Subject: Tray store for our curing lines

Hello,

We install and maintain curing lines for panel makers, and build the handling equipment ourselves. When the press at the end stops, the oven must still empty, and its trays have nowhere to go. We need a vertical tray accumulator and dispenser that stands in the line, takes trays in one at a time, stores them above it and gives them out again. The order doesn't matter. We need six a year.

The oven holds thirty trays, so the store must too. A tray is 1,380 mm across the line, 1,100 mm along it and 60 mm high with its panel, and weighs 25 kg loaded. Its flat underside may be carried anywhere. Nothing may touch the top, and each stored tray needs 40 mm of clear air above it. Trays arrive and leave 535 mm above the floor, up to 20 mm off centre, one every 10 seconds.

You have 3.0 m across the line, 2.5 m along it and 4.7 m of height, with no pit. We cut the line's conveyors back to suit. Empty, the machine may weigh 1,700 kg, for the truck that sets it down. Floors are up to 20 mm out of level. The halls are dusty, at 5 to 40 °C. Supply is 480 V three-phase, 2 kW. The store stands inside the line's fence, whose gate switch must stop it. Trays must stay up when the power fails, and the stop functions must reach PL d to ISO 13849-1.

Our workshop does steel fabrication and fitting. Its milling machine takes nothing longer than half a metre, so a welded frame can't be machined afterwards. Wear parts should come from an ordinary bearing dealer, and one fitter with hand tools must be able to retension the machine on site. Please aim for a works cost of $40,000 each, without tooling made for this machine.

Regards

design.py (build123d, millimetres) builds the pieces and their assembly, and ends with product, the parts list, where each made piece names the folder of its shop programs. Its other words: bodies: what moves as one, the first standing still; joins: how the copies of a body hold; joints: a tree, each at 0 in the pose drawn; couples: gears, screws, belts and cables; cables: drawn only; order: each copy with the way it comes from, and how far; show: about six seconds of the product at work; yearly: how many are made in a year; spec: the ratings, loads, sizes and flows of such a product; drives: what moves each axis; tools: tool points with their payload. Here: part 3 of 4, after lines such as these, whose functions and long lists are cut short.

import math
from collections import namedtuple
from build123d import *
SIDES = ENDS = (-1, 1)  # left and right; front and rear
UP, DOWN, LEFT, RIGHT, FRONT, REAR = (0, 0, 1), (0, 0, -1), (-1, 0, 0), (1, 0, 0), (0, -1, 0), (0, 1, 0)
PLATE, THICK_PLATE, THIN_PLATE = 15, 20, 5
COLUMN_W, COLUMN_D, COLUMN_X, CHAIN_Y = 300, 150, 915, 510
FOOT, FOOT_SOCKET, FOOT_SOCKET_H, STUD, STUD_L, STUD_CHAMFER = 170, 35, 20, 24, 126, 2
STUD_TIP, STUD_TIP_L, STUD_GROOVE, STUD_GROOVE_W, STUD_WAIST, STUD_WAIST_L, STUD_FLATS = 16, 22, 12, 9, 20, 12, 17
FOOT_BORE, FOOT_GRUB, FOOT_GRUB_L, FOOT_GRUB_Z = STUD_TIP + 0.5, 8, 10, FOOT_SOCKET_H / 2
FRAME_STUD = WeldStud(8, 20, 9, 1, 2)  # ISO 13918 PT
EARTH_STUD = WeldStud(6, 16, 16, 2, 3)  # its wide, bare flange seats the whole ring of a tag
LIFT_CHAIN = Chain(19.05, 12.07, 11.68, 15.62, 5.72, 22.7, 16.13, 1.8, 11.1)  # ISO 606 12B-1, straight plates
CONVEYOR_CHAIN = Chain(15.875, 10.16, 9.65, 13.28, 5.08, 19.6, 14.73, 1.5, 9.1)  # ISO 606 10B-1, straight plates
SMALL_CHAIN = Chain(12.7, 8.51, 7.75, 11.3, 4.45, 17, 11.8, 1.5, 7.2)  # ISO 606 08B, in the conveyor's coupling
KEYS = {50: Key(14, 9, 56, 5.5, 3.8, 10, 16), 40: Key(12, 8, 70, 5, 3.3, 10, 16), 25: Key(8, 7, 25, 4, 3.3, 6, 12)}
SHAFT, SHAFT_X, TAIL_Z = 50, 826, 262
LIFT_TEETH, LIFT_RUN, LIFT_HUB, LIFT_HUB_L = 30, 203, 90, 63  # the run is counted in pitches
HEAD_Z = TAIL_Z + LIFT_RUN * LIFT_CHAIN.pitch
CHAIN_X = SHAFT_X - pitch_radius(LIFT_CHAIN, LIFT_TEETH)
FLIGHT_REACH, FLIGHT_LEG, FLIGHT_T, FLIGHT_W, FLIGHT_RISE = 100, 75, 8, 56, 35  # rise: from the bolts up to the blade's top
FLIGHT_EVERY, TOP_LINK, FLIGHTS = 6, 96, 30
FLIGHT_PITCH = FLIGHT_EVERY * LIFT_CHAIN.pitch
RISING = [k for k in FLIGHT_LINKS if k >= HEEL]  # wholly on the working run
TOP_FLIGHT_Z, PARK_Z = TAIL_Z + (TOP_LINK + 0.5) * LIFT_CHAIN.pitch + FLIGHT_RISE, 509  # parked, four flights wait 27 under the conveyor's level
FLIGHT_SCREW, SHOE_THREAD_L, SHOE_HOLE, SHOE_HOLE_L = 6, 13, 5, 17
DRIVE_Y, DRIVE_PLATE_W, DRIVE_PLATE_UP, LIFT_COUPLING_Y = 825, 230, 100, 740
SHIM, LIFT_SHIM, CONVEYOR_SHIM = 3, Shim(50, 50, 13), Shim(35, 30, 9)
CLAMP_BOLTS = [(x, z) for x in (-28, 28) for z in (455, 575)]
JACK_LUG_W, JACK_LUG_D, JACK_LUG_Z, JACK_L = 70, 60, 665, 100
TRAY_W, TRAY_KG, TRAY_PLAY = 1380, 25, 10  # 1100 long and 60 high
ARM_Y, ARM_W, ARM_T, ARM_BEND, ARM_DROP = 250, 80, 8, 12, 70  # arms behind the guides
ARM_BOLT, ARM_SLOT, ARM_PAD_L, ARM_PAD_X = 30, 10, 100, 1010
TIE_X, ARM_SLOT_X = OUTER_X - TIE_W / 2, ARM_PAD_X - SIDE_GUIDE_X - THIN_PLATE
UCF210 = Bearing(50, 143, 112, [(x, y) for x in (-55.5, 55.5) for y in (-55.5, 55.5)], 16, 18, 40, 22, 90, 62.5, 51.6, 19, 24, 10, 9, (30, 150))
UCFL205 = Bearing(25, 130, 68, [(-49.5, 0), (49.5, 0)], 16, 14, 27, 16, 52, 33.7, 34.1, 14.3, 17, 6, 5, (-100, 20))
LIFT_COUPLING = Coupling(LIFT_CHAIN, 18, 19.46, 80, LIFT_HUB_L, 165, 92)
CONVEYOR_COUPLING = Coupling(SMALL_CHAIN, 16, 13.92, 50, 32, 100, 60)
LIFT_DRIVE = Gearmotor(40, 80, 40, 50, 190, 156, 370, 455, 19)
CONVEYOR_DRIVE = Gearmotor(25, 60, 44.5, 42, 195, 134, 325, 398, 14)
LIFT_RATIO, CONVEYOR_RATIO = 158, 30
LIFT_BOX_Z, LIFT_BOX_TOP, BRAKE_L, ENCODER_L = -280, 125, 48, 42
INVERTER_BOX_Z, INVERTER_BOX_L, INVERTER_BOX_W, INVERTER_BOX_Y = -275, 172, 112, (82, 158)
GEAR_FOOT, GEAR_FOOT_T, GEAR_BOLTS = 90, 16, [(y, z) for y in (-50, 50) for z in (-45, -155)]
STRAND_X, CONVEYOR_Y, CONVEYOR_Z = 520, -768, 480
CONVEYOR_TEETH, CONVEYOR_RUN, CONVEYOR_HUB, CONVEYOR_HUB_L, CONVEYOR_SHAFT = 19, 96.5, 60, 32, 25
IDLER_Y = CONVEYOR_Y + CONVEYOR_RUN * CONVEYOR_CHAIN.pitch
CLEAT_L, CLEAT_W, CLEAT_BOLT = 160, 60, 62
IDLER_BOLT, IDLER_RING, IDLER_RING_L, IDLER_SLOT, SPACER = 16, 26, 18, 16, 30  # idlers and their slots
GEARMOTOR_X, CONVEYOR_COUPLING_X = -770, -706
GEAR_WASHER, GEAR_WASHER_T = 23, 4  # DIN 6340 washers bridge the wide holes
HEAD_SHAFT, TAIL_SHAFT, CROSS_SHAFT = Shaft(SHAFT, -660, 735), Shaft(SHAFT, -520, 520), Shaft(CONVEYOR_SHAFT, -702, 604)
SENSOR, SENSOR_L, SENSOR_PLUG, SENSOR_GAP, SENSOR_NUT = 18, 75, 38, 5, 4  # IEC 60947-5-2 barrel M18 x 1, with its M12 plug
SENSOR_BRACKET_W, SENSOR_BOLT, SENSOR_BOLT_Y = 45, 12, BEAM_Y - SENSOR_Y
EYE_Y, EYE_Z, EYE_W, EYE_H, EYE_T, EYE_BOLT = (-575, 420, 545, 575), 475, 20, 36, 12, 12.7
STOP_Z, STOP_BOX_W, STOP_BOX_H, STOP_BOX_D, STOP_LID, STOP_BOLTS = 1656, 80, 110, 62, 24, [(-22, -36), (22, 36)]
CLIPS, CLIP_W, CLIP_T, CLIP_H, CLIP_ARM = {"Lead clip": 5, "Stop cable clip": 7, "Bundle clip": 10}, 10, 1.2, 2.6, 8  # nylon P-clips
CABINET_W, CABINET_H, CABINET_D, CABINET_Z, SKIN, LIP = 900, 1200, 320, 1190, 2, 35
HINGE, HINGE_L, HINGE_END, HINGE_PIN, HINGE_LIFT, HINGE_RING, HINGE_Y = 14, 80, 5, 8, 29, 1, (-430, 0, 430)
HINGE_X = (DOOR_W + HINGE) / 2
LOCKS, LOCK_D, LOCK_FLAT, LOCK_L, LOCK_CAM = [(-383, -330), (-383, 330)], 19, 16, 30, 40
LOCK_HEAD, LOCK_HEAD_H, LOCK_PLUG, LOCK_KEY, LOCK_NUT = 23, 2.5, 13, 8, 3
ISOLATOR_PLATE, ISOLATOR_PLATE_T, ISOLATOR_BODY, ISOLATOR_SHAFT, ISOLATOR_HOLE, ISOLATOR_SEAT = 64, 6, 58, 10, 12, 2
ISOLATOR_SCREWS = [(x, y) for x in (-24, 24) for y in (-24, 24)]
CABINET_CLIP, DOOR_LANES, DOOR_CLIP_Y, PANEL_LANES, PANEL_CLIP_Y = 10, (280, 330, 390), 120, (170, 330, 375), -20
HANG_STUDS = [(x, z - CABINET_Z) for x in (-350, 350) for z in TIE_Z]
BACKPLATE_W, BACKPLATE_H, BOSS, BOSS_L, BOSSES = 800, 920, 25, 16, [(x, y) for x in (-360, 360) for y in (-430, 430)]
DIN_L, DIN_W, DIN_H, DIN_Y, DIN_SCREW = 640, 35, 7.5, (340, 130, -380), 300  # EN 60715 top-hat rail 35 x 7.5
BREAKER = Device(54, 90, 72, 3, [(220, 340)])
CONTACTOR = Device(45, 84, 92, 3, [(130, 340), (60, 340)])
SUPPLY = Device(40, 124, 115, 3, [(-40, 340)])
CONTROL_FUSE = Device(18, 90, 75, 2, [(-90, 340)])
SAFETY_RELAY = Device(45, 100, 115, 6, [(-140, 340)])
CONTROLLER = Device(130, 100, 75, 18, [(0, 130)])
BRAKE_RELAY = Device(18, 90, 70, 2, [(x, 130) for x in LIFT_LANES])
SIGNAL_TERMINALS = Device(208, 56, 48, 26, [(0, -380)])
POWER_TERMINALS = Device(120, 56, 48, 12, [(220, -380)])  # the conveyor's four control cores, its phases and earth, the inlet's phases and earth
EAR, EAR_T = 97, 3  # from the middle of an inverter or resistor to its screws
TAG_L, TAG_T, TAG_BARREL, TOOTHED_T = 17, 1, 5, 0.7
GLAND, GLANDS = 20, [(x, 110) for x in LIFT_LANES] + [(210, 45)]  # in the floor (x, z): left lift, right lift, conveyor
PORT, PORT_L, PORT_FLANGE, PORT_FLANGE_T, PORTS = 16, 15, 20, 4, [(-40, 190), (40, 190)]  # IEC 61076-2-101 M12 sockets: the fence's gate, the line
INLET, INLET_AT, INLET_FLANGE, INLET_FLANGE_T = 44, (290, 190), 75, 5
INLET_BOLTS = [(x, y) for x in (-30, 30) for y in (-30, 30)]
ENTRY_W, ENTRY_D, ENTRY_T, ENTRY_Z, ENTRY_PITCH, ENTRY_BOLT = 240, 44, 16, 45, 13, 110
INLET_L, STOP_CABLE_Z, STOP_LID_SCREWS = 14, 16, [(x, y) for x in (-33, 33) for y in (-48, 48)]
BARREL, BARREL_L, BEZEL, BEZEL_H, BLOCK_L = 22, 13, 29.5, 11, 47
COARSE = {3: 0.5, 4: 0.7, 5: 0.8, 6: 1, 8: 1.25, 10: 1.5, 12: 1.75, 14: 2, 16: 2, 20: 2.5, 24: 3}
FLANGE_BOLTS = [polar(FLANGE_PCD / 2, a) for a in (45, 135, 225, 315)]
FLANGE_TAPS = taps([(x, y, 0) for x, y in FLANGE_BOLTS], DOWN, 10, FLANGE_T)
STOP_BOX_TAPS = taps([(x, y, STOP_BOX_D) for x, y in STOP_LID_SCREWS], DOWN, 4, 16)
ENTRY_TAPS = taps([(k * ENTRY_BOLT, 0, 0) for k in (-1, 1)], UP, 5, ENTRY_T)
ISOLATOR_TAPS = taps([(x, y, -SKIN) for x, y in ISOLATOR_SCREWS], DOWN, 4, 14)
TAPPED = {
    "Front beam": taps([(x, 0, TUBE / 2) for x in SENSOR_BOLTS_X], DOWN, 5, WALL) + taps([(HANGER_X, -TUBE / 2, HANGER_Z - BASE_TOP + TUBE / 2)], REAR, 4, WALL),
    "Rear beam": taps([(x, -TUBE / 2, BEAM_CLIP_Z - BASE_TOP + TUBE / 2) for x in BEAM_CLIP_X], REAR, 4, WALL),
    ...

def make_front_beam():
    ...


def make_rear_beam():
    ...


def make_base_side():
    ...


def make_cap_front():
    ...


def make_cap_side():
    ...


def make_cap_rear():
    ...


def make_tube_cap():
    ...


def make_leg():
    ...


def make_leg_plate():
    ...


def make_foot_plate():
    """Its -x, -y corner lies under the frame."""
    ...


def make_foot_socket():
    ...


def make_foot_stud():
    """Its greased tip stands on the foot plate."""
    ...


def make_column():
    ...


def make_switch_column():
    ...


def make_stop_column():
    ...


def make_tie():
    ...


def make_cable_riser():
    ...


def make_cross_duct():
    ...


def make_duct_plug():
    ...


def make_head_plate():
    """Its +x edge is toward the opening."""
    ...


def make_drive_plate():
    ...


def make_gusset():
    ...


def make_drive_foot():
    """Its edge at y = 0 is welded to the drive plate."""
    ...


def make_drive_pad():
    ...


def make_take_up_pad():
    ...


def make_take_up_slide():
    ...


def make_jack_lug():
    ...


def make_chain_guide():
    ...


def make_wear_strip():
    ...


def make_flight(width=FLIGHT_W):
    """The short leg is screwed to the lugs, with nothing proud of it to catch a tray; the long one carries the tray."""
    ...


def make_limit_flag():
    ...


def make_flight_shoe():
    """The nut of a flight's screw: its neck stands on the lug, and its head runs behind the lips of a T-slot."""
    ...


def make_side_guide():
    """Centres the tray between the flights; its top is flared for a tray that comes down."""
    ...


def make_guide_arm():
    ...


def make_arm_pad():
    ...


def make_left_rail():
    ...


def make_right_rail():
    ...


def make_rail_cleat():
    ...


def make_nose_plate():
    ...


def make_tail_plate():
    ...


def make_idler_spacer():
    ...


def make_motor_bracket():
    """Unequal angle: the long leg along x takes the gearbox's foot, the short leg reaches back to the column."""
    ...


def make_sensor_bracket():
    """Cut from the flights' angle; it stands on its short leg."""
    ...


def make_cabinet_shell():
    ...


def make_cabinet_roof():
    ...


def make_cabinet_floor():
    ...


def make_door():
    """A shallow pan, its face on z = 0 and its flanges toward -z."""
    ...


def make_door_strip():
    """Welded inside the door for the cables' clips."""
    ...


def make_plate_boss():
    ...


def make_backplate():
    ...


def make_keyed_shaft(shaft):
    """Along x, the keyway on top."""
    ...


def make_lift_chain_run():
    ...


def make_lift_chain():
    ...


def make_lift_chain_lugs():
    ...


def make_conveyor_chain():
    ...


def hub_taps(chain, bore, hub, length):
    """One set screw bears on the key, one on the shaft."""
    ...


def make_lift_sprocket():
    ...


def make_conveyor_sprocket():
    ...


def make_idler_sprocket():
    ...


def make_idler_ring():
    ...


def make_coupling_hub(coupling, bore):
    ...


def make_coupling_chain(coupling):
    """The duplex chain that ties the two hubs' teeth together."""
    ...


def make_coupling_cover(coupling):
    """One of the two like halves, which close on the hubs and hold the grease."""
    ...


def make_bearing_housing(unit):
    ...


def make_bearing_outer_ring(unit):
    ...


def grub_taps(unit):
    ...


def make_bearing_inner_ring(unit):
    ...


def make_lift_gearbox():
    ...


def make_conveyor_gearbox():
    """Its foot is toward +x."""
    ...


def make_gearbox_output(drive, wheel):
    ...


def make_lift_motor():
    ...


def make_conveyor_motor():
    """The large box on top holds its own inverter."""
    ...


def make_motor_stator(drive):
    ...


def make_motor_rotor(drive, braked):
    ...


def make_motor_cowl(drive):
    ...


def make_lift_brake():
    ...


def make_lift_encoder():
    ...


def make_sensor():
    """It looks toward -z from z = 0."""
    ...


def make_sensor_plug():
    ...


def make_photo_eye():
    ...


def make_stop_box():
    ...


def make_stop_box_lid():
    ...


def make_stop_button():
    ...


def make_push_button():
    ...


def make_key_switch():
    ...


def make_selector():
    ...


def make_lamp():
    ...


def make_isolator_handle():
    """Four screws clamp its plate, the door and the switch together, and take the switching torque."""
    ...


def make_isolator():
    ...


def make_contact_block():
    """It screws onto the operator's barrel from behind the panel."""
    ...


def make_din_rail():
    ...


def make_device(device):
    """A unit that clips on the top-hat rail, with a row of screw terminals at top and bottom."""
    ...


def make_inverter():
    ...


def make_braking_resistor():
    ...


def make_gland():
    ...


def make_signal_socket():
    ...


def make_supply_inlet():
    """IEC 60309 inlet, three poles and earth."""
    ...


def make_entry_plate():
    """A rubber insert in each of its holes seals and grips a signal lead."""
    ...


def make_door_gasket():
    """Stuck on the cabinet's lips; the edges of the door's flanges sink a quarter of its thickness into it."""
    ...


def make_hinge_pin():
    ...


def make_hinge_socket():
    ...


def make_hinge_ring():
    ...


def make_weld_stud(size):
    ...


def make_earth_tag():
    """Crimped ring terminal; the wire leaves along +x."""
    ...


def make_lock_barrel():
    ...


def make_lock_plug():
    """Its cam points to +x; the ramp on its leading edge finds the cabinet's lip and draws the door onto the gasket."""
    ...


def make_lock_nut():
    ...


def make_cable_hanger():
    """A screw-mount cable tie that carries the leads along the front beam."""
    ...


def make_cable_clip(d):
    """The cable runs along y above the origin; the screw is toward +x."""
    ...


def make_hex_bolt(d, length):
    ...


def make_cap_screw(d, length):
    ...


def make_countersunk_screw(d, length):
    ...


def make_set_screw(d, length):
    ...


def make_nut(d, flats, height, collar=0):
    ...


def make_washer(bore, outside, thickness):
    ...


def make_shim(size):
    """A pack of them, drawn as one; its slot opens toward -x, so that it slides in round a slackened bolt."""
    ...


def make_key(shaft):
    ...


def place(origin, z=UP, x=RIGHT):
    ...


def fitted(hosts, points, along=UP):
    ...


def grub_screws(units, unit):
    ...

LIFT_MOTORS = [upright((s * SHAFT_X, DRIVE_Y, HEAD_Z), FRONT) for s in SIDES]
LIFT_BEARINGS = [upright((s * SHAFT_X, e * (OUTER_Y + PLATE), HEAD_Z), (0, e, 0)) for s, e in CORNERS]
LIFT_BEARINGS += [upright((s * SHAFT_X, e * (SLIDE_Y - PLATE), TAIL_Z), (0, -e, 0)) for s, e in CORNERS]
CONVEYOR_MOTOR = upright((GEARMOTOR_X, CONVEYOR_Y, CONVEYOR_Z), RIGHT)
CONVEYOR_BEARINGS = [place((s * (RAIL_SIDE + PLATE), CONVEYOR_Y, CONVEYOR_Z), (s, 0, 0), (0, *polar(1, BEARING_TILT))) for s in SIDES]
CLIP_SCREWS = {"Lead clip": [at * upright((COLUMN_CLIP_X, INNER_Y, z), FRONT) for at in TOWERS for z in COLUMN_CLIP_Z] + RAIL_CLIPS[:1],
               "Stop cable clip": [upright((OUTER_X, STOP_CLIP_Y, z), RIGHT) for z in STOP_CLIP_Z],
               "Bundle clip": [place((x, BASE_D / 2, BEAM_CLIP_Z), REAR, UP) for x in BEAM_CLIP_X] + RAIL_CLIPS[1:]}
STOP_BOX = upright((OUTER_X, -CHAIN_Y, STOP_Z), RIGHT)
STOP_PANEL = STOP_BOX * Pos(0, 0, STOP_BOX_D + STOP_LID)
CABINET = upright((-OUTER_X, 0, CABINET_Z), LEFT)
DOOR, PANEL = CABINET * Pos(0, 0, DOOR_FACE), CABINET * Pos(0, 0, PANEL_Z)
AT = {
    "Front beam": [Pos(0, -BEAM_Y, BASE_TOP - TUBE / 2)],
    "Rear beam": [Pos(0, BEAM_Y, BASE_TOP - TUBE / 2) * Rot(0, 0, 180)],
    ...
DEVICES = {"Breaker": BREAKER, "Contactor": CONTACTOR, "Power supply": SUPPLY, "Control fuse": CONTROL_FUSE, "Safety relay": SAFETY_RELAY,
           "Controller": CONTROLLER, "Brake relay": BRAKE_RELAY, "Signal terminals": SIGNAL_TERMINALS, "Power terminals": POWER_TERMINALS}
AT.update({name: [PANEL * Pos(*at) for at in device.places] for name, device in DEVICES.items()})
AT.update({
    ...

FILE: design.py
    "Flange bearing grub": grub_screws(LIFT_BEARINGS, UCF210),
    "Oval bearing grub": grub_screws(CONVEYOR_BEARINGS, UCFL205),
    "Bearing washer": fitted(LIFT_BEARINGS, [(x, y, UCF210.flange) for x, y in UCF210.bolts]) + fitted(CONVEYOR_BEARINGS, [(x, y, UCFL205.flange) for x, y in UCFL205.bolts]),
    "Clamp washer": fitted(AT["Take-up slide"], [(x, z - TAIL_Z, PLATE) for x, z in CLAMP_BOLTS]),
    "Drive bolt": fitted(LIFT_MOTORS, [(x, y, PLATE) for x, y in FLANGE_BOLTS]),
    "Foot screw": fitted([CONVEYOR_MOTOR], [(GEAR_FOOT - GEAR_FOOT_T, y, z) for y, z in GEAR_BOLTS], LEFT),
    "Washer": fitted(AT["Guide arm"], [(ARM_SLOT_X + k * ARM_BOLT, 0, ARM_T) for k in (-1, 1)]) + fitted([PANEL], [(x, y, 0) for x, y in BOSSES]),
    "Frame stud": fitted(AT["Rail cleat"], [(k * CLEAT_BOLT, 0, 0) for k in (-1, 1)]) + fitted([CABINET], [(x, y, 0) for x, y in HANG_STUDS]),
    "Stud washer": fitted(AT["Rail cleat"], [(k * CLEAT_BOLT, 0, THIN_PLATE) for k in (-1, 1)]) + fitted([CABINET], [(x, y, SKIN) for x, y in HANG_STUDS]),
    "Mounting screw": fitted(AT["Sensor bracket"], [(SENSOR_BOLT_Y, FLIGHT_T, k * SENSOR_BOLT) for k in (-1, 1)], REAR)
    + fitted(AT["Entry plate"], [(k * ENTRY_BOLT, 0, -SKIN) for k in (-1, 1)], DOWN)
    + fitted(AT["Supply inlet"], [(x, y, INLET_FLANGE_T) for x, y in INLET_BOLTS]),
    "Inlet nut": fitted(AT["Supply inlet"], [(x, y, -SKIN) for x, y in INLET_BOLTS], DOWN),
    "Small screw": fitted([STOP_BOX], [(x, y, 3) for x, y in STOP_BOLTS])
    + fitted(AT["Top-hat rail"], [(k * DIN_SCREW, 0, 1) for k in (-1, 1)])
    + fitted(AT["Inverter"] + AT["Braking resistor"], [(0, k * EAR, EAR_T) for k in (-1, 1)]),
    "Clip screw": fitted(sum(CLIP_SCREWS.values(), []), [(0, 0, CLIP_H)]) + fitted(AT["Cable hanger"], [(0, 0, 2)]),
    "Eye screw": fitted(AT["Photo-eye"], [(0, k * EYE_BOLT, EYE_T) for k in (-1, 1)]),
    "Lid screw": fitted([STOP_PANEL], [(x, y, 6 - STOP_LID) for x, y in STOP_LID_SCREWS]),
    "Isolator screw": fitted(AT["Isolator handle"], [(x, y, ISOLATOR_SEAT) for x, y in ISOLATOR_SCREWS]),
    "Earth tag": [at * place((0, 0, EARTH_STUD.flange_h), UP, REAR) for at in AT["Earth stud"]],
    "Earth washer": [at * Pos(0, 0, EARTH_STUD.flange_h + TAG_T) for at in AT["Earth stud"]],
    "Earth nut": [at * Pos(0, 0, EARTH_STUD.flange_h + TAG_T + TOOTHED_T) for at in AT["Earth stud"]],
})
AT.update({
    "Clamp bolt": [at * Pos(0, 0, 2.5) for at in AT["Clamp washer"]],
    "Bracket bolt": [at * Pos(0, 0, 2.5) for at in AT["Bracket washer"]],
    "Gearbox nut": [at * Pos(0, 0, GEAR_WASHER_T) for at in AT["Gearbox washer"]],
    "Bolt": [at * Pos(0, 0, 1.6) for at in AT["Washer"]],
    "Stud nut": [at * Pos(0, 0, 1.6) for at in AT["Stud washer"]],
    "Bearing bolt": [at * Pos(0, 0, 2.5) for at in AT["Bearing washer"]],
})


def copies(name, piece):
    return [at * piece for at in AT[name]]


if __name__ == "__main__":
    assembly = Compound(children=[
        *copies("Front beam", make_front_beam()),  # Front beam
        *copies("Rear beam", make_rear_beam()),  # Rear beam
        *copies("Base side", make_base_side()),  # Base side
        *copies("Leg", make_leg()),  # Leg
        *copies("Leg plate", make_leg_plate()),  # Leg plate
        *copies("Foot plate", make_foot_plate()),  # Foot plate
        *copies("Foot socket", make_foot_socket()),  # Foot socket
        *copies("Foot stud", make_foot_stud()),  # Foot stud
        *copies("Foot grub", make_set_screw(FOOT_GRUB, FOOT_GRUB_L)),  # Foot grub
        *copies("Foot lock nut", make_nut(STUD, 36, 12)),  # Foot lock nut
        *copies("Column", make_column()),  # Column
        *copies("Switch column", make_switch_column()),  # Switch column
        *copies("Stop column", make_stop_column()),  # Stop column
        *copies("Tie", make_tie()),  # Tie
        *copies("Cap front", make_cap_front()),  # Cap front
        *copies("Cap side", make_cap_side()),  # Cap side
        *copies("Cap rear", make_cap_rear()),  # Cap rear
        *copies("Tube cap", make_tube_cap()),  # Tube cap
        *copies("Cable riser", make_cable_riser()),  # Cable riser
        *copies("Cross duct", make_cross_duct()),  # Cross duct
        *copies("Duct plug", make_duct_plug()),  # Duct plug
        *copies("Frame stud", make_weld_stud(FRAME_STUD)),  # Frame stud
        *copies("Stud washer", make_washer(8.4, 16, 1.6)),  # Stud washer
        *copies("Stud nut", make_nut(8, 13, 6.8, 2.4)),  # Stud nut
        *copies("Head plate", make_head_plate()),  # Head plate
        *copies("Drive plate", make_drive_plate()),  # Drive plate
        *copies("Drive foot", make_drive_foot()),  # Drive foot
        *copies("Gusset", make_gusset()),  # Gusset
        *copies("Drive pad", make_drive_pad()),  # Drive pad
        *copies("Lift shim", make_shim(LIFT_SHIM)),  # Lift shim
        *copies("Bracket washer", make_washer(13, 24, 2.5)),  # Bracket washer
        *copies("Bracket bolt", make_hex_bolt(12, 35)),  # Bracket bolt
        *copies("Take-up pad", make_take_up_pad()),  # Take-up pad
        *copies("Take-up slide", make_take_up_slide()),  # Take-up slide
        *copies("Clamp washer", make_washer(13, 24, 2.5)),  # Clamp washer
        *copies("Clamp bolt", make_hex_bolt(12, 35)),  # Clamp bolt
        *copies("Jack lug", make_jack_lug()),  # Jack lug
        *copies("Jack screw", make_hex_bolt(20, JACK_L)),  # Jack screw
        *copies("Jack nut", make_nut(20, 30, 10)),  # Jack nut
        *copies("Chain guide", make_chain_guide()),  # Chain guide
        *copies("Guide screw", make_countersunk_screw(5, 25)),  # Guide screw
        *copies("Head shaft", make_keyed_shaft(HEAD_SHAFT)),  # Head shaft
        *copies("Tail shaft", make_keyed_shaft(TAIL_SHAFT)),  # Tail shaft
        *copies("Lift key", make_key(SHAFT)),  # Lift key
        *copies("Lift sprocket", make_lift_sprocket()),  # Lift sprocket
        *copies("Lift set screw", make_set_screw(10, 16)),  # Lift set screw
        *copies("Flange bearing", make_bearing_housing(UCF210)),  # Flange bearing
        *copies("Flange bearing insert", make_bearing_outer_ring(UCF210)),  # Flange bearing insert
        *copies("Flange bearing ring", make_bearing_inner_ring(UCF210)),  # Flange bearing ring
        *copies("Flange bearing grub", make_set_screw(10, 10)),  # Flange bearing grub
        *copies("Bearing washer", make_washer(15, 28, 2.5)),  # Bearing washer
        *copies("Bearing bolt", make_hex_bolt(14, 35)),  # Bearing bolt
        *copies("Lift shaft hub", make_coupling_hub(LIFT_COUPLING, SHAFT)),  # Lift shaft hub
        *copies("Lift motor hub", make_coupling_hub(LIFT_COUPLING, LIFT_DRIVE.shaft)),  # Lift motor hub
        *copies("Lift coupling chain", make_coupling_chain(LIFT_COUPLING)),  # Lift coupling chain
        *copies("Lift coupling cover", make_coupling_cover(LIFT_COUPLING)),  # Lift coupling cover
        *copies("Lift gearbox", make_lift_gearbox()),  # Lift gearbox
        *copies("Lift gearbox output", make_gearbox_output(LIFT_DRIVE, 140)),  # Lift gearbox output
        *copies("Lift motor", make_lift_motor()),  # Lift motor
        *copies("Lift stator", make_motor_stator(LIFT_DRIVE)),  # Lift stator
        *copies("Lift rotor", make_motor_rotor(LIFT_DRIVE, True)),  # Lift rotor
        *copies("Lift brake", make_lift_brake()),  # Lift brake
        *copies("Lift cowl", make_motor_cowl(LIFT_DRIVE)),  # Lift cowl
        *copies("Lift encoder", make_lift_encoder()),  # Lift encoder
        *copies("Drive bolt", make_hex_bolt(10, 30)),  # Drive bolt
        *copies("Lift chain", make_lift_chain()),  # Lift chain
        *copies("Lift chain run", make_lift_chain_run()),  # Lift chain run
        *copies("Lift chain lugs", make_lift_chain_lugs()),  # Lift chain lugs
        *copies("Flight", make_flight()),  # Flight
        *copies("Limit flag", make_limit_flag()),  # Limit flag
        *copies("Flight screw", make_countersunk_screw(FLIGHT_SCREW, 20)),  # Flight screw
        *copies("Flight shoe", make_flight_shoe()),  # Flight shoe
        *copies("Side guide", make_side_guide()),  # Side guide
        *copies("Guide arm", make_guide_arm()),  # Guide arm
        *copies("Arm pad", make_arm_pad()),  # Arm pad
        *copies("Left rail", make_left_rail()),  # Left rail
        *copies("Right rail", make_right_rail()),  # Right rail
        *copies("Rail cleat", make_rail_cleat()),  # Rail cleat
        *copies("Nose plate", make_nose_plate()),  # Nose plate
        *copies("Tail plate", make_tail_plate()),  # Tail plate
        *copies("Wear strip", make_wear_strip()),  # Wear strip
        *copies("Strip screw", make_countersunk_screw(5, 20)),  # Strip screw
        *copies("Conveyor shaft", make_keyed_shaft(CROSS_SHAFT)),  # Conveyor shaft
        *copies("Conveyor key", make_key(CONVEYOR_SHAFT)),  # Conveyor key
        *copies("Conveyor sprocket", make_conveyor_sprocket()),  # Conveyor sprocket
        *copies("Conveyor set screw", make_set_screw(6, 12)),  # Conveyor set screw
        *copies("Oval bearing", make_bearing_housing(UCFL205)),  # Oval bearing
        *copies("Oval bearing insert", make_bearing_outer_ring(UCFL205)),  # Oval bearing insert
        *copies("Oval bearing ring", make_bearing_inner_ring(UCFL205)),  # Oval bearing ring
        *copies("Oval bearing grub", make_set_screw(6, 6)),  # Oval bearing grub
        *copies("Conveyor hub", make_coupling_hub(CONVEYOR_COUPLING, CONVEYOR_SHAFT)),  # Conveyor hub
        *copies("Conveyor coupling chain", make_coupling_chain(CONVEYOR_COUPLING)),  # Conveyor coupling chain
        *copies("Conveyor coupling cover", make_coupling_cover(CONVEYOR_COUPLING)),  # Conveyor coupling cover
        *copies("Conveyor gearbox", make_conveyor_gearbox()),  # Conveyor gearbox
        *copies("Conveyor gearbox output", make_gearbox_output(CONVEYOR_DRIVE, 78)),  # Conveyor gearbox output
        *copies("Conveyor motor", make_conveyor_motor()),  # Conveyor motor
        *copies("Conveyor stator", make_motor_stator(CONVEYOR_DRIVE)),  # Conveyor stator
        *copies("Conveyor rotor", make_motor_rotor(CONVEYOR_DRIVE, False)),  # Conveyor rotor
        *copies("Conveyor cowl", make_motor_cowl(CONVEYOR_DRIVE)),  # Conveyor cowl
        *copies("Motor bracket", make_motor_bracket()),  # Motor bracket
        *copies("Conveyor shim", make_shim(CONVEYOR_SHIM)),  # Conveyor shim
        *copies("Foot screw", make_cap_screw(8, 50)),  # Foot screw
        *copies("Gearbox washer", make_washer(8.4, GEAR_WASHER, GEAR_WASHER_T)),  # Gearbox washer
        *copies("Gearbox nut", make_nut(8, 13, 6.8, 2.4)),  # Gearbox nut

        *copies("Conveyor chain", make_conveyor_chain()),  # Conveyor chain
        *copies("Idler sprocket", make_idler_sprocket()),  # Idler sprocket
        *copies("Idler ring", make_idler_ring()),  # Idler ring
        *copies("Idler spacer", make_idler_spacer()),  # Idler spacer
        *copies("Idler bolt", make_hex_bolt(IDLER_BOLT, 80)),  # Idler bolt
        *copies("Idler washer", make_washer(17, 30, 3)),  # Idler washer
        *copies("Idler nut", make_nut(IDLER_BOLT, 24, 14.8, 4.8)),  # Idler nut
        *copies("Washer", make_washer(8.4, 16, 1.6)),  # Washer
        *copies("Bolt", make_hex_bolt(8, 20)),  # Bolt
        *copies("Sensor bracket", make_sensor_bracket()),  # Sensor bracket
        *copies("Proximity sensor", make_sensor()),  # Proximity sensor
        *copies("Sensor nut", make_nut(SENSOR, 24, SENSOR_NUT)),  # Sensor nut
        *copies("Sensor plug", make_sensor_plug()),  # Sensor plug
        *copies("Limit sensor", make_sensor()),  # Limit sensor
        *copies("Limit sensor plug", make_sensor_plug()),  # Limit sensor plug
        *copies("Photo-eye", make_photo_eye()),  # Photo-eye
        *copies("Eye screw", make_cap_screw(3, 16)),  # Eye screw
        *copies("Small screw", make_cap_screw(5, 8)),  # Small screw
        *copies("Mounting screw", make_cap_screw(5, 16)),  # Mounting screw
        *copies("Lead clip", make_cable_clip(CLIPS["Lead clip"])),  # Lead clip
        *copies("Stop cable clip", make_cable_clip(CLIPS["Stop cable clip"])),  # Stop cable clip
        *copies("Bundle clip", make_cable_clip(CLIPS["Bundle clip"])),  # Bundle clip
        *copies("Clip screw", make_cap_screw(4, 8)),  # Clip screw
        *copies("Cable hanger", make_cable_hanger()),  # Cable hanger
        *copies("Stop box", make_stop_box()),  # Stop box
        *copies("Stop box lid", make_stop_box_lid()),  # Stop box lid
        *copies("Lid screw", make_cap_screw(4, 16)),  # Lid screw
        *copies("Stop button", make_stop_button()),  # Stop button
        *copies("Stop contacts", make_contact_block()),  # Stop contacts
        *copies("Cabinet shell", make_cabinet_shell()),  # Cabinet shell
        *copies("Cabinet roof", make_cabinet_roof()),  # Cabinet roof
        *copies("Cabinet floor", make_cabinet_floor()),  # Cabinet floor
        *copies("Plate boss", make_plate_boss()),  # Plate boss
        *copies("Backplate", make_backplate()),  # Backplate
        *copies("Top-hat rail", make_din_rail()),  # Top-hat rail
        *copies("Breaker", make_device(BREAKER)),  # Breaker
        *copies("Contactor", make_device(CONTACTOR)),  # Contactor
        *copies("Power supply", make_device(SUPPLY)),  # Power supply
        *copies("Control fuse", make_device(CONTROL_FUSE)),  # Control fuse
        *copies("Safety relay", make_device(SAFETY_RELAY)),  # Safety relay
        *copies("Controller", make_device(CONTROLLER)),  # Controller
        *copies("Brake relay", make_device(BRAKE_RELAY)),  # Brake relay
        *copies("Signal terminals", make_device(SIGNAL_TERMINALS)),  # Signal terminals
        *copies("Power terminals", make_device(POWER_TERMINALS)),  # Power terminals
        *copies("Inverter", make_inverter()),  # Inverter
        *copies("Braking resistor", make_braking_resistor()),  # Braking resistor
        *copies("Earth stud", make_weld_stud(EARTH_STUD)),  # Earth stud
        *copies("Earth tag", make_earth_tag()),  # Earth tag
        *copies("Earth washer", make_washer(6.4, 11, TOOTHED_T)),  # Earth washer
        *copies("Earth nut", make_nut(6, 10, 5.2)),  # Earth nut
        *copies("Gland", make_gland()),  # Gland
        *copies("Gland nut", make_nut(GLAND, 26, 6)),  # Gland nut
        *copies("Gate socket", make_signal_socket()),  # Gate socket
        *copies("Line socket", make_signal_socket()),  # Line socket
        *copies("Socket nut", make_nut(PORT, 19, 3)),  # Socket nut
        *copies("Supply inlet", make_supply_inlet()),  # Supply inlet
        *copies("Inlet nut", make_nut(5, 8, 4.7, 1.5)),  # Inlet nut
        *copies("Entry plate", make_entry_plate()),  # Entry plate
        *copies("Door", make_door()),  # Door
        *copies("Door strip", make_door_strip()),  # Door strip
        *copies("Cabinet clip", make_cable_clip(CABINET_CLIP)),  # Cabinet clip
        *copies("Cabinet clip screw", make_cap_screw(4, 8)),  # Cabinet clip screw
        *copies("Door gasket", make_door_gasket()),  # Door gasket
        *copies("Hinge pin", make_hinge_pin()),  # Hinge pin
        *copies("Hinge ring", make_hinge_ring()),  # Hinge ring
        *copies("Hinge socket", make_hinge_socket()),  # Hinge socket
        *copies("Lock barrel", make_lock_barrel()),  # Lock barrel
        *copies("Lock plug", make_lock_plug()),  # Lock plug
        *copies("Lock nut", make_lock_nut()),  # Lock nut
        *copies("Isolator handle", make_isolator_handle()),  # Isolator handle
        *copies("Isolator", make_isolator()),  # Isolator
        *copies("Isolator screw", make_cap_screw(4, 16)),  # Isolator screw
        *copies("Push button", make_push_button()),  # Push button
        *copies("Push button contacts", make_contact_block()),  # Push button contacts
        *copies("Key switch", make_key_switch()),  # Key switch
        *copies("Key switch contacts", make_contact_block()),  # Key switch contacts
        *copies("Halt button", make_push_button()),  # Halt button
        *copies("Halt button contacts", make_contact_block()),  # Halt button contacts
        *copies("Tower selector", make_selector()),  # Tower selector
        *copies("Tower selector contacts", make_contact_block()),  # Tower selector contacts
        *copies("Jog switch", make_selector()),  # Jog switch
        *copies("Jog switch contacts", make_contact_block()),  # Jog switch contacts
        *copies("Fault lamp", make_lamp()),  # Fault lamp
        *copies("Fault lamp block", make_contact_block()),  # Fault lamp block
    ])


# ================================================================ pieces
WHITE, STEEL, TEAL, ORANGE = "#e6e8e4 paint", "mild steel S235", "#2b7189 paint", "#e2482a paint"
DARK, BRIGHT = "blackened steel", "zinc steel"


def inner_threads(rows):
    return [{"male": False, "d": t.d, "pitch": t.pitch, "from": list(t.at), "to": list(Vector(t.at) + Vector(t.along) * t.depth)} for t in rows]


def thread(male, d, pitch, start, end):
    return [{"male": male, "d": d, "pitch": pitch, "from": [0, 0, start], "to": [0, 0, end]}]


def made(names, material=STEEL, finish=WHITE):
    return {name: {"folder": name.lower().replace(" ", "_").replace("-", "_"), "material": material, "finish": finish,
                   **({"threads": inner_threads(TAPPED[name])} if name in TAPPED else {})} for name in names}


def bought(name, material, finish, grams=None, threads=None):
    return {"bought": name, "material": material, "finish": finish, **({"grams": grams} if grams else {}), **({"threads": threads} if threads else {})}


def standard(name, finish=BRIGHT):
    return {"bought": name, "finish": finish}


def weld_stud(size, kind):
    name = f"weld stud M{size.d} x {size.length}, {kind}, steel 4.8, copper plated"
    return bought(name, STEEL, "copper plated steel", threads=thread(True, size.d, COARSE[size.d], size.neck, size.length))


def keyed_shaft(shaft):
    name = f"keyed shafting {shaft.d} h9, C45 bright, through keyway DIN 6885 {KEYS[shaft.d].width} wide, cut to {shaft.end - shaft.start}"
    return bought(name, "steel C45", DARK)


def shim(size):
    return bought(f"slotted machinery shims {size.length} x {size.width}, slot {size.slot}, stainless, 0.05 to 3 thick, stacked to suit", "stainless steel 304", "stainless steel")


def p_clip(d):
    return bought(f"nylon P-clip {d} mm, 10 wide, M4, black", "PA6", "black plastic") | {"flexible": True}


LIFT_GEARMOTOR = "helical reducer gearbox with motor 0.75 kW 480 V 1.6 A 1740 rpm, ratio 158, 600 N m, flange FT165, spring brake 10 N m 24 V, encoder 1024 pulses, IP55"
CONVEYOR_GEARMOTOR = "helical reducer gearbox with motor 0.37 kW 480 V 0.9 A 1740 rpm and built-on inverter, ratio 30, 57 N m, foot-mounted, IP55"
LUG_CHAIN = "roller chain 12B-1 with K1 lugs to order, straight plates, 436 pitches, 28.9 kN, a pair from one length-matched set of four"
BIG_COUPLING, SMALL_COUPLING = "roller-chain coupling 12B-2, 18 teeth, bores 50 and 40, with cover", "roller-chain coupling 08B-2, 16 teeth, bores 25, with cover"
SQUARE_UNIT, OVAL_UNIT = "four-bolt flange bearing UCF210, bore 50, with set screws, 35.1 kN", "two-bolt flange bearing UCFL205, bore 25, with set screws, 14 kN"
IDLER, PROXIMITY = "idler sprocket 10B-1, 19 teeth, with sealed ball bearing, bore 16", "inductive proximity sensor M18 x 1, 24 V PNP, 12 mm, with M12 plug"
STOP, PUSH = "emergency stop mushroom button, 22 mm mount, latching, with screw-on block of 2 NC contacts", "industrial push button 22 mm, momentary, 1 NO"
LIMIT = "safety inductive sensor M18 x 1, 24 V, two tested outputs that are on while it is clear, 12 mm, PL d, with M12 plug"
HALT, LAMP = "industrial push button 22 mm, momentary, 1 NC", "pilot light 22 mm, red, with screw-on LED block 24 V"
TOWER, JOG = "selector 22 mm, 3 positions, maintained, with screw-on block of 2 NO", "selector 22 mm, 3 positions, sprung to the middle, with screw-on block of 2 NO"
SELECTOR, ISOLATOR = "panel key switch 22 mm, manual and automatic", "main switch 32 A, 3-pole, 480 V, lockable handle, four-screw mount 48 x 48"
LOCK = "quarter-turn cabinet lock 19 x 30, ramped cam 40 with 3 of pull-in, for an 8 square key"
BULLET, BOX = "weld-on bullet hinge 14 x 80, 60 kg a pair", "push-button box 110 x 80 x 86, one 22 mm hole, with gland, IP65"
M20_GLAND = "nylon cable gland M20 x 1.5 with lock nut, for cable to 12 mm"
BARREL_THREAD, BLOCK_THREAD = thread(True, BARREL, 1.5, 0, -BARREL_L), thread(False, BARREL, 1.5, -SKIN, -BARREL_L - 1)

PIECES = {
    **made(["Front beam", "Rear beam", "Base side", "Leg", "Leg plate", "Foot plate", "Foot socket", "Column", "Switch column", "Stop column", "Tie",
            "Cap front", "Cap side", "Cap rear", "Tube cap", "Cable riser", "Cross duct", "Head plate", "Drive plate", "Drive foot", "Gusset", "Drive pad",
            "Take-up pad", "Take-up slide", "Jack lug", "Side guide", "Guide arm", "Arm pad", "Left rail", "Right rail", "Rail cleat", "Nose plate", "Tail plate",
            "Motor bracket", "Sensor bracket", "Plate boss", "Door strip"]),
    **made(["Cabinet shell", "Cabinet roof", "Cabinet floor", "Door"], "steel DC01"),
    **made(["Foot stud"], "free-cutting steel 11SMnPb30", DARK),
    **made(["Flight shoe"], "free-cutting steel 11SMnPb30", BRIGHT),
    **made(["Flight", "Limit flag", "Idler spacer", "Backplate"], STEEL, BRIGHT),
    **made(["Duct plug"], "rubber EPDM", "black rubber"),
    **made(["Chain guide"], "HDPE", "white plastic"),
    **made(["Wear strip"], "HDPE", "#e4d5cc plastic"),
    # set screws, and the screws of flights, bearings, gearmotors and chain tracks, go in with medium threadlocker
    "Foot grub": standard("ISO4026 M8x10", DARK), "Foot lock nut": standard("ISO4035 M24", DARK),
    "Clamp washer": standard("ISO7089 M12"), "Clamp bolt": standard("ISO4017 M12x35"),
    "Jack screw": standard("ISO4017 M20x100"), "Jack nut": standard("ISO4035 M20"),
    "Guide screw": standard("ISO10642 M5x25"), "Strip screw": standard("ISO10642 M5x20"),
    "Lift set screw": standard("ISO4026 M10x16", DARK), "Conveyor set screw": standard("ISO4026 M6x12", DARK),
    "Flange bearing grub": standard("ISO4026 M10x10", DARK), "Oval bearing grub": standard("ISO4026 M6x6", DARK),
    "Bearing bolt": standard("ISO4017 M14x35"), "Bearing washer": standard("ISO7089 M14"),
    "Drive bolt": standard("ISO4017 M10x30"), "Bracket washer": standard("ISO7089 M12"), "Bracket bolt": standard("ISO4017 M12x35"),
    "Foot screw": standard("ISO4762 M8x50"), "Gearbox nut": standard("ISO7040 M8"),
    "Gearbox washer": bought(f"thick clamping washer DIN 6340 M8, {GEAR_WASHER} x {GEAR_WASHER_T}, tempered steel", "steel C45", DARK),
    "Lift shim": shim(LIFT_SHIM), "Conveyor shim": shim(CONVEYOR_SHIM),
    "Flight screw": standard("ISO10642 M6x20"), "Isolator screw": standard("ISO4762 M4x16"), "Cabinet clip screw": standard("ISO4762 M4x8"),
    "Idler bolt": standard("ISO4017 M16x80"), "Idler washer": standard("ISO7089 M16"), "Idler nut": standard("ISO7040 M16"),
    "Washer": standard("ISO7089 M8"), "Bolt": standard("ISO4017 M8x20"), "Stud washer": standard("ISO7089 M8"), "Stud nut": standard("ISO7040 M8"),
    "Mounting screw": standard("ISO4762 M5x16"), "Inlet nut": standard("ISO7040 M5"), "Clip screw": standard("ISO4762 M4x8"),
    "Eye screw": standard("ISO4762 M3x16"), "Small screw": standard("ISO4762 M5x8"), "Lid screw": standard("ISO4762 M4x16"),
    "Earth stud": weld_stud(EARTH_STUD, "for earthing, with contact flange 16 x 2"), "Frame stud": weld_stud(FRAME_STUD, "ISO 13918 PT"),
    "Earth tag": bought("bare crimp ring terminal M6 for 4 to 6 mm2", "copper", "tin"),
    "Earth washer": bought("toothed lock washer DIN 6797 A M6", "spring steel", BRIGHT), "Earth nut": standard("ISO4032 M6"),
    "Head shaft": keyed_shaft(HEAD_SHAFT), "Tail shaft": keyed_shaft(TAIL_SHAFT), "Conveyor shaft": keyed_shaft(CROSS_SHAFT),
    "Lift key": bought("parallel key DIN6885 A 14 x 9 x 56, steel C45", "steel C45", "bright steel"),
    "Conveyor key": bought("parallel key DIN6885 A 8 x 7 x 25, steel C45", "steel C45", "bright steel"),
    "Lift sprocket": bought("sprocket 12B-1, 30 teeth hardened, bore 50, keyway 14", "steel C45", DARK, threads=inner_threads(hub_taps(LIFT_CHAIN, SHAFT, LIFT_HUB, LIFT_HUB_L))),
    "Conveyor sprocket": bought("sprocket 10B-1, 19 teeth hardened, bore 25, keyway 8", "steel C45", DARK,
                                threads=inner_threads(hub_taps(CONVEYOR_CHAIN, CONVEYOR_SHAFT, CONVEYOR_HUB, CONVEYOR_HUB_L))),
    "Idler sprocket": bought(IDLER, "steel C45", DARK), "Idler ring": bought(IDLER, "bearing steel 100Cr6", "bright steel"),
    **dict.fromkeys(("Lift chain", "Lift chain run", "Lift chain lugs"), bought(LUG_CHAIN, "steel", DARK)),
    "Conveyor chain": bought("roller chain 10B-1, straight plates, 212 pitches", "steel", "#6b5145 steel"),
    "Flange bearing": bought(SQUARE_UNIT, "cast iron", "#1d2422 paint", 1670),
    "Flange bearing insert": bought(SQUARE_UNIT, "bearing steel 100Cr6", "bright steel", 429),
    "Flange bearing ring": bought(SQUARE_UNIT, "bearing steel 100Cr6", "bright steel", 351, inner_threads(grub_taps(UCF210))),
    "Oval bearing": bought(OVAL_UNIT, "cast iron", "#1d2422 paint", 430),
    "Oval bearing insert": bought(OVAL_UNIT, "bearing steel 100Cr6", "bright steel", 105),
    "Oval bearing ring": bought(OVAL_UNIT, "bearing steel 100Cr6", "bright steel", 86, inner_threads(grub_taps(UCFL205))),
    "Lift shaft hub": bought(BIG_COUPLING, "steel C45", DARK, threads=inner_threads(hub_taps(LIFT_CHAIN, SHAFT, LIFT_COUPLING.hub, LIFT_HUB_L))),
    "Lift motor hub": bought(BIG_COUPLING, "steel C45", DARK, threads=inner_threads(hub_taps(LIFT_CHAIN, LIFT_DRIVE.shaft, LIFT_COUPLING.hub, LIFT_HUB_L))),
    "Lift coupling chain": bought(BIG_COUPLING, "steel", DARK), "Lift coupling cover": bought(BIG_COUPLING, "aluminium A380", ORANGE),
    "Conveyor hub": bought(SMALL_COUPLING, "steel C45", "bright steel",
                           threads=inner_threads(hub_taps(SMALL_CHAIN, CONVEYOR_SHAFT, CONVEYOR_COUPLING.hub, CONVEYOR_COUPLING.hub_l))),
    "Conveyor coupling chain": bought(SMALL_COUPLING, "steel", DARK), "Conveyor coupling cover": bought(SMALL_COUPLING, "aluminium A380", ORANGE),
    "Lift gearbox": bought(LIFT_GEARMOTOR, "cast iron", TEAL, 19000, inner_threads(FLANGE_TAPS)),
    "Lift gearbox output": bought(LIFT_GEARMOTOR, "steel C45", "bright steel", 4800),
    "Lift motor": bought(LIFT_GEARMOTOR, "aluminium", TEAL, 3400), "Lift stator": bought(LIFT_GEARMOTOR, "copper", "copper", 5200),
    "Lift rotor": bought(LIFT_GEARMOTOR, "steel C45", "bright steel", 3700), "Lift brake": bought(LIFT_GEARMOTOR, STEEL, BRIGHT, 2600),
    "Lift cowl": bought(LIFT_GEARMOTOR, STEEL, TEAL, 600), "Lift encoder": bought(LIFT_GEARMOTOR, "aluminium", "black paint", 300),
    "Conveyor gearbox": bought(CONVEYOR_GEARMOTOR, "cast iron", TEAL, 8500),
    "Conveyor gearbox output": bought(CONVEYOR_GEARMOTOR, "steel C45", "bright steel", 1500),
    "Conveyor motor": bought(CONVEYOR_GEARMOTOR, "aluminium", TEAL, 3900), "Conveyor stator": bought(CONVEYOR_GEARMOTOR, "copper", "copper", 2900),
    "Conveyor rotor": bought(CONVEYOR_GEARMOTOR, "steel C45", "bright steel", 1800), "Conveyor cowl": bought(CONVEYOR_GEARMOTOR, STEEL, TEAL, 450),
    "Proximity sensor": bought(PROXIMITY, "brass", "nickel", 70, thread(True, SENSOR, 1, 0, SENSOR_L)),
    "Sensor nut": bought("sensor lock nut M18 x 1", "brass", "nickel", threads=thread(False, SENSOR, 1, 0, SENSOR_NUT)),
    "Sensor plug": bought(PROXIMITY, "TPU", "#d9a521 plastic"),
    "Limit sensor": bought(LIMIT, "brass", "nickel", 70, thread(True, SENSOR, 1, 0, SENSOR_L)), "Limit sensor plug": bought(LIMIT, "TPU", "#d9a521 plastic"),
    "Photo-eye": bought("diffuse photoelectric sensor with background suppression, 24 V PNP, 100 mm, with lead", "ABS", "black plastic", 15),
    "Cable hanger": bought("screw-mount cable tie", "PA6", "grey plastic"),
    **{name: p_clip(d) for name, d in CLIPS.items()}, "Cabinet clip": p_clip(CABINET_CLIP),
    "Stop box": bought(BOX, "PC", "#e6e8e4 plastic", threads=inner_threads(STOP_BOX_TAPS)), "Stop box lid": bought(BOX, "PC", "#e6e8e4 plastic"),
    "Stop button": bought(STOP, "PA6", "red plastic", 28, BARREL_THREAD), "Stop contacts": bought(STOP, "PA6", "grey plastic", 32, BLOCK_THREAD),
    "Push button": bought(PUSH, "PA6", "green plastic", 15, BARREL_THREAD), "Push button contacts": bought(PUSH, "PA6", "grey plastic", 25, BLOCK_THREAD),
    "Key switch": bought(SELECTOR, "zinc", "chrome", 36, BARREL_THREAD), "Key switch contacts": bought(SELECTOR, "PA6", "grey plastic", 25, BLOCK_THREAD),
    "Halt button": bought(HALT, "PA6", "red plastic", 15, BARREL_THREAD), "Halt button contacts": bought(HALT, "PA6", "grey plastic", 25, BLOCK_THREAD),
    "Tower selector": bought(TOWER, "PA6", "black plastic", 18, BARREL_THREAD), "Tower selector contacts": bought(TOWER, "PA6", "grey plastic", 32, BLOCK_THREAD),
    "Jog switch": bought(JOG, "PA6", "black plastic", 18, BARREL_THREAD), "Jog switch contacts": bought(JOG, "PA6", "grey plastic", 32, BLOCK_THREAD),
    "Fault lamp": bought(LAMP, "PC", "red plastic", 12, BARREL_THREAD), "Fault lamp block": bought(LAMP, "PA6", "grey plastic", 20, BLOCK_THREAD),
    "Isolator handle": bought(ISOLATOR, "PA6", "black plastic", 60), "Isolator": bought(ISOLATOR, "PA6", "grey plastic", 170, inner_threads(ISOLATOR_TAPS)),
    "Lock barrel": bought(LOCK, "zinc", "chrome", 29, thread(True, LOCK_D, 1, 0, -LOCK_L)), "Lock plug": bought(LOCK, "zinc", BRIGHT, 34),
    "Lock nut": bought(LOCK, STEEL, BRIGHT, threads=thread(False, LOCK_D, 1, -SKIN, -SKIN - LOCK_NUT)),
    "Hinge pin": bought(BULLET, STEEL, WHITE, 60.5), "Hinge socket": bought(BULLET, STEEL, WHITE, 36.8), "Hinge ring": bought(BULLET, "brass", "brass", 0.88),
    "Door gasket": bought("self-adhesive seal strip 15 x 8, soft PU foam", "foam", "black"),
    "Top-hat rail": bought("top-hat rail EN 60715 35 x 7.5, 640 long", STEEL, BRIGHT),
    "Breaker": bought("circuit breaker 3-pole 480 V 15 A, rail clip", "PA6 V0", "light grey plastic", 360),
    "Contactor": bought("safety contactor 3-pole 480 V 12 A, coil 24 V, rail clip", "PA6 V0", "dark grey plastic", 480),
    "Power supply": bought("power supply 480 V to 24 V 5 A 120 W, rail clip", "aluminium", "aluminium", 650),
    "Control fuse": bought("electronic fuse 24 V 5 A, rail clip", "PA6 V0", "light grey plastic", 70),
    "Safety relay": bought("configurable safety relay, 20 safe inputs, 4 safe outputs, latching with manual reset, 24 V, rail clip", "PA6 V0", "yellow plastic", 220),
    "Controller": bought("programmable controller 24 V, 24 inputs, 12 outputs, fieldbus, rail clip", "PC-ABS V0", "dark grey plastic", 520),
    "Brake relay": bought("brake relay 24 V 6 A with varistor, rail clip", "PA6 V0", "light grey plastic", 90),
    "Signal terminals": bought("row of 26 three-tier terminal blocks 2.5 mm2, rail clip", "PA6 V0", "grey plastic", 420),
    "Power terminals": bought("row of 12 terminal blocks 6 mm2 with earth blocks, rail clip", "PA6 V0", "grey plastic", 250),
    "Inverter": bought("vector inverter 0.75 kW 480 V 2.3 A, 4.1 A peak, encoder input, torque limit, safe torque off, 24 V backup input, with fan", "PC-ABS V0", "dark grey plastic", 1300),
    "Braking resistor": bought("braking resistor 360 ohm 100 W, aluminium case, with thermal switch", "aluminium", "aluminium", 380),
    "Gland": bought(M20_GLAND, "PA6", "light grey plastic", threads=thread(True, GLAND, 1.5, 0, -9)),
    "Gland nut": bought(M20_GLAND, "PA6", "light grey plastic", threads=thread(False, GLAND, 1.5, 0, 6)),
    "Gate socket": bought("panel socket M12 A, 5 poles, 60 V 4 A, tail M16 x 1.5, with leads", "brass", "nickel", 18, thread(True, PORT, 1.5, 0, -PORT_L)),
    "Line socket": bought("panel socket M12 A, 8 poles, 30 V 2 A, tail M16 x 1.5, with leads", "brass", "nickel", 18, thread(True, PORT, 1.5, 0, -PORT_L)),
    "Socket nut": bought("lock nut M16 x 1.5, brass, nickel plated", "brass", "nickel", threads=thread(False, PORT, 1.5, 0, 3)),
    "Supply inlet": bought("panel inlet IEC 60309, 480 V 20 A, 3 poles and earth, flange 75 x 75 with gasket, holes 60 x 60", "PA6 V0", "red plastic"),
    "Entry plate": bought("cable entry plate with 14 grommets and strain relief", "PA6", "black plastic", threads=inner_threads(ENTRY_TAPS)),
}
PIECES["Foot stud"]["threads"] = thread(True, STUD, COARSE[STUD], STUD_TIP_L + STUD_WAIST_L, STUD_L)


# ================================================================ bodies and joins
def every(*names):
    return [f"{name}-{k + 1}" for name in names for k in range(len(AT[name]))]


def some(name, first, count=1):
    """count copies, skipping the first ones."""
    return every(name)[first:first + count]


def share(tower, *names):
    """The left (0) or right (1) half of these pieces' copies."""
    return [copy for name in names for copy in some(name, tower * len(AT[name]) // 2, len(AT[name]) // 2)]


def flight_set(first, count):
    return some("Flight", first, count) + some("Flight screw", 2 * first, 2 * count) + some("Flight shoe", 2 * first, 2 * count)


NAMES = ("left", "right")
COLUMN_COPIES = ["Switch column-1", "Column-1", "Stop column-1", "Switch column-2"]
BEAMS, RAIL_COPIES = ["Front beam-1", "Rear beam-1"], ["Left rail-1", "Right rail-1"]
BODIES = {"frame": ["Front beam-1"]}
for t, name in enumerate(NAMES):
    BODIES[f"{name} flights"] = share(t, "Lift chain lugs") + flight_set(2 * t * len(RISING), 2 * len(RISING))
    BODIES[f"{name} head shaft"] = (share(t, "Head shaft", "Lift shaft hub", "Lift motor hub", "Lift coupling chain", "Lift coupling cover", "Lift gearbox output")
                                    + some("Lift key", 3 * t, 3) + some("Lift sprocket", 2 * t, 2) + some("Flange bearing ring", 2 * t, 2) + some("Flange bearing grub", 4 * t, 4)
                                    + some("Lift set screw", 4 * t, 4) + some("Lift set screw", 16 + 2 * t, 2) + some("Lift set screw", 20 + 2 * t, 2))
    BODIES[f"{name} tail shaft"] = (share(t, "Tail shaft") + some("Lift key", 6 + 2 * t, 2) + some("Lift sprocket", 4 + 2 * t, 2) + some("Flange bearing ring", 4 + 2 * t, 2)
                                    + some("Flange bearing grub", 8 + 4 * t, 4) + some("Lift set screw", 8 + 4 * t, 4))
    BODIES[f"{name} rotor"] = share(t, "Lift rotor")
    BODIES[f"{name} idler"] = share(t, "Idler sprocket")
BODIES["conveyor shaft"] = every("Conveyor shaft", "Conveyor key", "Conveyor sprocket", "Conveyor set screw", "Oval bearing ring", "Oval bearing grub", "Conveyor hub",
                                 "Conveyor coupling chain", "Conveyor coupling cover", "Conveyor gearbox output")
BODIES["conveyor rotor"] = every("Conveyor rotor")
DOOR_HEADS = ["Stop button-2"] + every("Push button", "Halt button", "Key switch", "Tower selector", "Jog switch", "Fault lamp", "Isolator handle")
DOOR_BLOCKS = ["Stop contacts-2"] + every("Push button contacts", "Halt button contacts", "Key switch contacts", "Tower selector contacts", "Jog switch contacts",
                                          "Fault lamp block", "Isolator")
BODIES["door"] = (every("Door", "Door strip", "Hinge socket", "Lock barrel", "Lock nut", "Isolator screw") + DOOR_HEADS + DOOR_BLOCKS
                  + share(1, "Cabinet clip", "Cabinet clip screw") + ["Earth stud-3", "Earth tag-3", "Earth washer-3", "Earth nut-3"])
BODIES["lower lock"], BODIES["upper lock"] = ([plug] for plug in every("Lock plug"))

WELDS = [("Cap front-1", "Cap side-1"), ("Cap front-1", "Cap side-2"), ("Cap rear-1", "Cross duct-1"), ("Column-1", "Cable riser-1"),
         ("Motor bracket-1", "Front beam-1"), ("Motor bracket-1", "Switch column-1"), ("Cabinet shell-1", "Cabinet roof-1"), ("Cabinet shell-1", "Cabinet floor-1"),
         ("Door-1", "Door strip-1"), ("Door-1", "Earth stud-3"), ("Cabinet floor-1", "Earth stud-4"), ("Base side-1", "Earth stud-5")]  # MIG; the studs by stud gun
WELDS += [(BEAMS[k // 2 % 2], stud) for k, stud in enumerate(some("Frame stud", 0, 8))] + list(zip(2 * ["Tie-1", "Tie-3"], some("Frame stud", 8, 4)))
WELDS += [("Cabinet shell-1", copy) for copy in every("Plate boss", "Hinge pin") + some("Earth stud", 0, 2)] + [("Door-1", copy) for copy in every("Hinge socket")]
for k, post in enumerate(COLUMN_COPIES):
    n, side, beam = k + 1, k // 2 + 1, BEAMS[k % 2]
    WELDS += [(beam, f"Base side-{side}"), (f"Leg-{n}", beam), (f"Leg-{n}", f"Base side-{side}"), (f"Leg-{n}", f"Leg plate-{n}"), (f"Rail cleat-{n}", RAIL_COPIES[k // 2]),
              (f"Gusset-{n}", f"Drive plate-{side}"), (f"Gusset-{n}", f"Drive foot-{side}"), (f"Drive pad-{n}", "Cap rear-1"),
              (f"Foot socket-{n}", f"Foot plate-{n}"), (f"Guide arm-{n}", f"Side guide-{side}"), (f"Arm pad-{n}", f"Tie-{side}")]
    WELDS += [(post, other) for other in (beam, f"Base side-{side}", f"Cap side-{side}", f"Tie-{side}", f"Tie-{side + 2}", f"Head plate-{n}", f"Take-up pad-{n}", f"Jack lug-{n}")]
for side, rail in enumerate(RAIL_COPIES, 1):
    WELDS += [(f"Cap side-{side}", "Cap rear-1"), (f"Cap side-{side}", f"Tube cap-{side}"), (f"Drive plate-{side}", f"Drive foot-{side}"), (rail, f"Nose plate-{side}"), (rail, f"Tail plate-{side}")]
JOINS = [[a, b, "weld"] for a, b in WELDS] + [["Door gasket-1", "Cabinet shell-1", "glue"]]
JOINS += [[plug, duct, "press"] for plug, duct in zip(every("Duct plug"), 2 * ["Cable riser-1"] + 2 * ["Cross duct-1"])]
JOINS += [[copy, f"Top-hat rail-{DIN_Y.index(device.places[0][1]) + 1}", "clamp"] for name, device in DEVICES.items() for copy in every(name)]  # by their own spring clips


# ================================================================ motion
def hinge(name, body, at, axis, on="frame", **more):
    return {"name": name, "type": "hinge", "on": on, "moves": body, "at": list(at), "axis": list(axis), **more}


def stored(trays):
    """The lifts' position with so many trays in store and the next flights parked."""
    return PARK_Z - TOP_FLIGHT_Z + trays * FLIGHT_PITCH


# Take-ups (50), idlers (16), side guides (10) and feet are set by spanner and clamped; they stand as set, without joints
DEGREES_PER_MM = 360 / (LIFT_TEETH * LIFT_CHAIN.pitch)
JOINTS, COUPLES, DRIVES, TOOLS = [], [], [], []
for t, (name, s) in enumerate(zip(NAMES, SIDES)):
    lift, head, tail, rotor, idler = (f"{name} {what}" for what in ("lift", "head shaft", "tail shaft", "rotor", "idler"))
    JOINTS += [{"name": lift, "type": "slide", "on": "frame", "moves": f"{name} flights", "at": [s * CHAIN_X, 0, TOP_FLIGHT_Z], "axis": list(UP), "range": [stored(0), stored(FLIGHTS)]},
               hinge(head, head, (s * SHAFT_X, 0, HEAD_Z), (0, s, 0)), hinge(tail, tail, (s * SHAFT_X, 0, TAIL_Z), (0, s, 0)),
               hinge(rotor, rotor, (s * SHAFT_X, DRIVE_Y - LIFT_BOX_Z, HEAD_Z), (0, s, 0)), hinge(idler, idler, (s * STRAND_X, IDLER_Y, CONVEYOR_Z), LEFT)]
    for n in (2 * t + 1, 2 * t + 2):  # the front and the rear strand
        COUPLES += [{"follows": head, "drive": lift, "ratio": DEGREES_PER_MM, "between": [f"Lift sprocket-{n}", f"Lift chain lugs-{t + 1}"], "belt": f"Lift chain run-{t + 1}"},
                    {"follows": tail, "drive": head, "ratio": 1, "between": [f"Lift sprocket-{n + 4}", f"Lift sprocket-{n}"], "belt": f"Lift chain-{t + 1}"}]
    COUPLES += [{"follows": rotor, "drive": head, "ratio": LIFT_RATIO, "between": [f"Lift rotor-{t + 1}", f"Lift gearbox output-{t + 1}"], "unit": True},
                {"follows": idler, "drive": "conveyor", "ratio": 1, "between": [f"Idler sprocket-{t + 1}", f"Conveyor sprocket-{t + 1}"], "belt": f"Conveyor chain-{t + 1}"}]
    # 600 N m on a pitch radius of 91 mm, of which a full store asks 460; the inverter gives 900 for a minute and the brake holds 1580; 11 rpm
    # each chain is set to 0.3 kN with the store empty, and then carries 2.8 kN at most
    DRIVES.append({"joint": lift, "by": [f"Lift stator-{t + 1}", f"Lift rotor-{t + 1}"], "rated": 6500, "peak": 9700, "speed": 105, "brake": True})
    TOOLS.append({"on": f"Flight-{2 * t * len(RISING) + 1}", "at": [s * TRAY_W / 2, -CHAIN_Y, TOP_FLIGHT_Z], "payload_kg": FLIGHTS * TRAY_KG / 2})
JOINTS += [hinge("conveyor", "conveyor shaft", (0, CONVEYOR_Y, CONVEYOR_Z), LEFT),
           hinge("conveyor rotor", "conveyor rotor", (GEARMOTOR_X + INVERTER_BOX_Z, CONVEYOR_Y, CONVEYOR_Z), LEFT),
           hinge("door", "door", (CABINET * Pos(HINGE_X, 0, CABINET_D + HINGE / 2)).position, UP, range=[0, 175], holds_by="hand", lifts_off=True)]
JOINTS += [hinge(name, name, at.position, LEFT, on="door", range=[-90, 0], holds_by=[f"Lock plug-{n}", f"Lock barrel-{n}"])
           for n, (name, at) in enumerate(zip(("lower lock", "upper lock"), AT["Lock barrel"]), 1)]
COUPLES.append({"follows": "conveyor rotor", "drive": "conveyor", "ratio": CONVEYOR_RATIO, "between": ["Conveyor rotor-1", "Conveyor gearbox output-1"], "unit": True})
DRIVES.append({"joint": "conveyor", "by": ["Conveyor stator-1", "Conveyor rotor-1"], "rated": 57, "peak": 85, "speed": 348, "brake": False})


def lift_to(trays, seconds):
    return {"move": {"left lift": stored(trays), "right lift": stored(trays)}, "seconds": seconds}


SHOW = [lift_to(14, 0.4), {"move": {"conveyor": 1800}, "seconds": 0.8}, lift_to(15, 0.5), {"move": {"conveyor": 3600}, "seconds": 0.8},
        lift_to(16, 0.5), lift_to(FLIGHTS, 1.6), lift_to(15, 1.6), {"move": {"conveyor": 5400}, "seconds": 0.8}]


# ================================================================ order of assembly
def put(names, way=None, travel=0, *then):
    """From its place it goes out along the way, and then by each further move."""
    step = {"put": [names] if isinstance(names, str) else names}
    if then:
        return step | {"path": [list(Vector(way) * travel), *map(list, then)]}
    return step | ({"from": list(way), "travel": travel} if way else {})


def axial(names, travel, *then, sense=1):
    """Each copy comes in along its own z axis; those that point the same way share a step."""
    ways = {}
    for copy in names:
        name, _, number = copy.rpartition("-")
        way = Plane(AT[name][int(number) - 1]).z_dir * sense
        ways.setdefault(tuple(round(v, 4) + 0.0 for v in way), []).append(copy)
    return [put(group, way, travel, *then) for way, group in ways.items()]


def group(name, steps, *way):
    return [{"group": name, "steps": steps}, put(f"@{name}", *way)]


def cover_steps(first, second, at, way):
    """One half of a coupling's cover is laid on and rolled round to the far side, then the other closes it."""
    return [put(second, way, 100) | {"turn": {"at": list(at.position), "axis": list(Plane(at).z_dir), "angle": 180}}, put(first, way, 100)]


def bearing_bolts(first, count, rise):
    return [step for part in ("Bearing washer", "Bearing bolt") for step in axial(some(part, first, count), 60, (0, 0, rise))]


def bearing_steps(kind, k, bolts, travel):
    unit = [f"{kind}{part}-{k + 1}" for part in ("", " insert", " ring")]
    return axial(unit, travel) + bearing_bolts(*bolts, 300) + axial(some(f"{kind} grub", 2 * k, 2), 15)


def frame_steps():
    steps = [put("Front beam-1"), put(every("Base side"), UP, 120), put("Rear beam-1", UP, 120), put(every("Leg"), DOWN, 30), put(every("Leg plate"), DOWN, 30),
             put(COLUMN_COPIES, UP, 130), put(every("Tie")[::2], LEFT, 80), put(every("Tie")[1::2], RIGHT, 80),
             put(every("Cap side"), UP, 120), put(["Cap front-1", "Cap rear-1"], UP, 120), put(every("Tube cap", "Cable riser", "Cross duct"), REAR, 30),
             put(every("Head plate", "Drive pad"), UP, 120), *axial(every("Take-up pad"), 30),
             put(every("Jack lug")[::2], REAR, 30), put(every("Jack lug")[1::2], FRONT, 30), put("Motor bracket-1", FRONT, 120),
             put(every("Arm pad"), UP, 30), *axial(every("Frame stud") + ["Earth stud-5"], 30)]
    for k in range(4):
        foot = [put(some("Foot plate", k)), put(some("Foot socket", k), UP, 30), put(some("Foot stud", k), UP, 30), *axial(some("Foot grub", k), 20),
                put(some("Foot lock nut", k), UP, 100)]
        steps += group(f"foot {k + 1}", foot, DOWN, 90)
    return steps
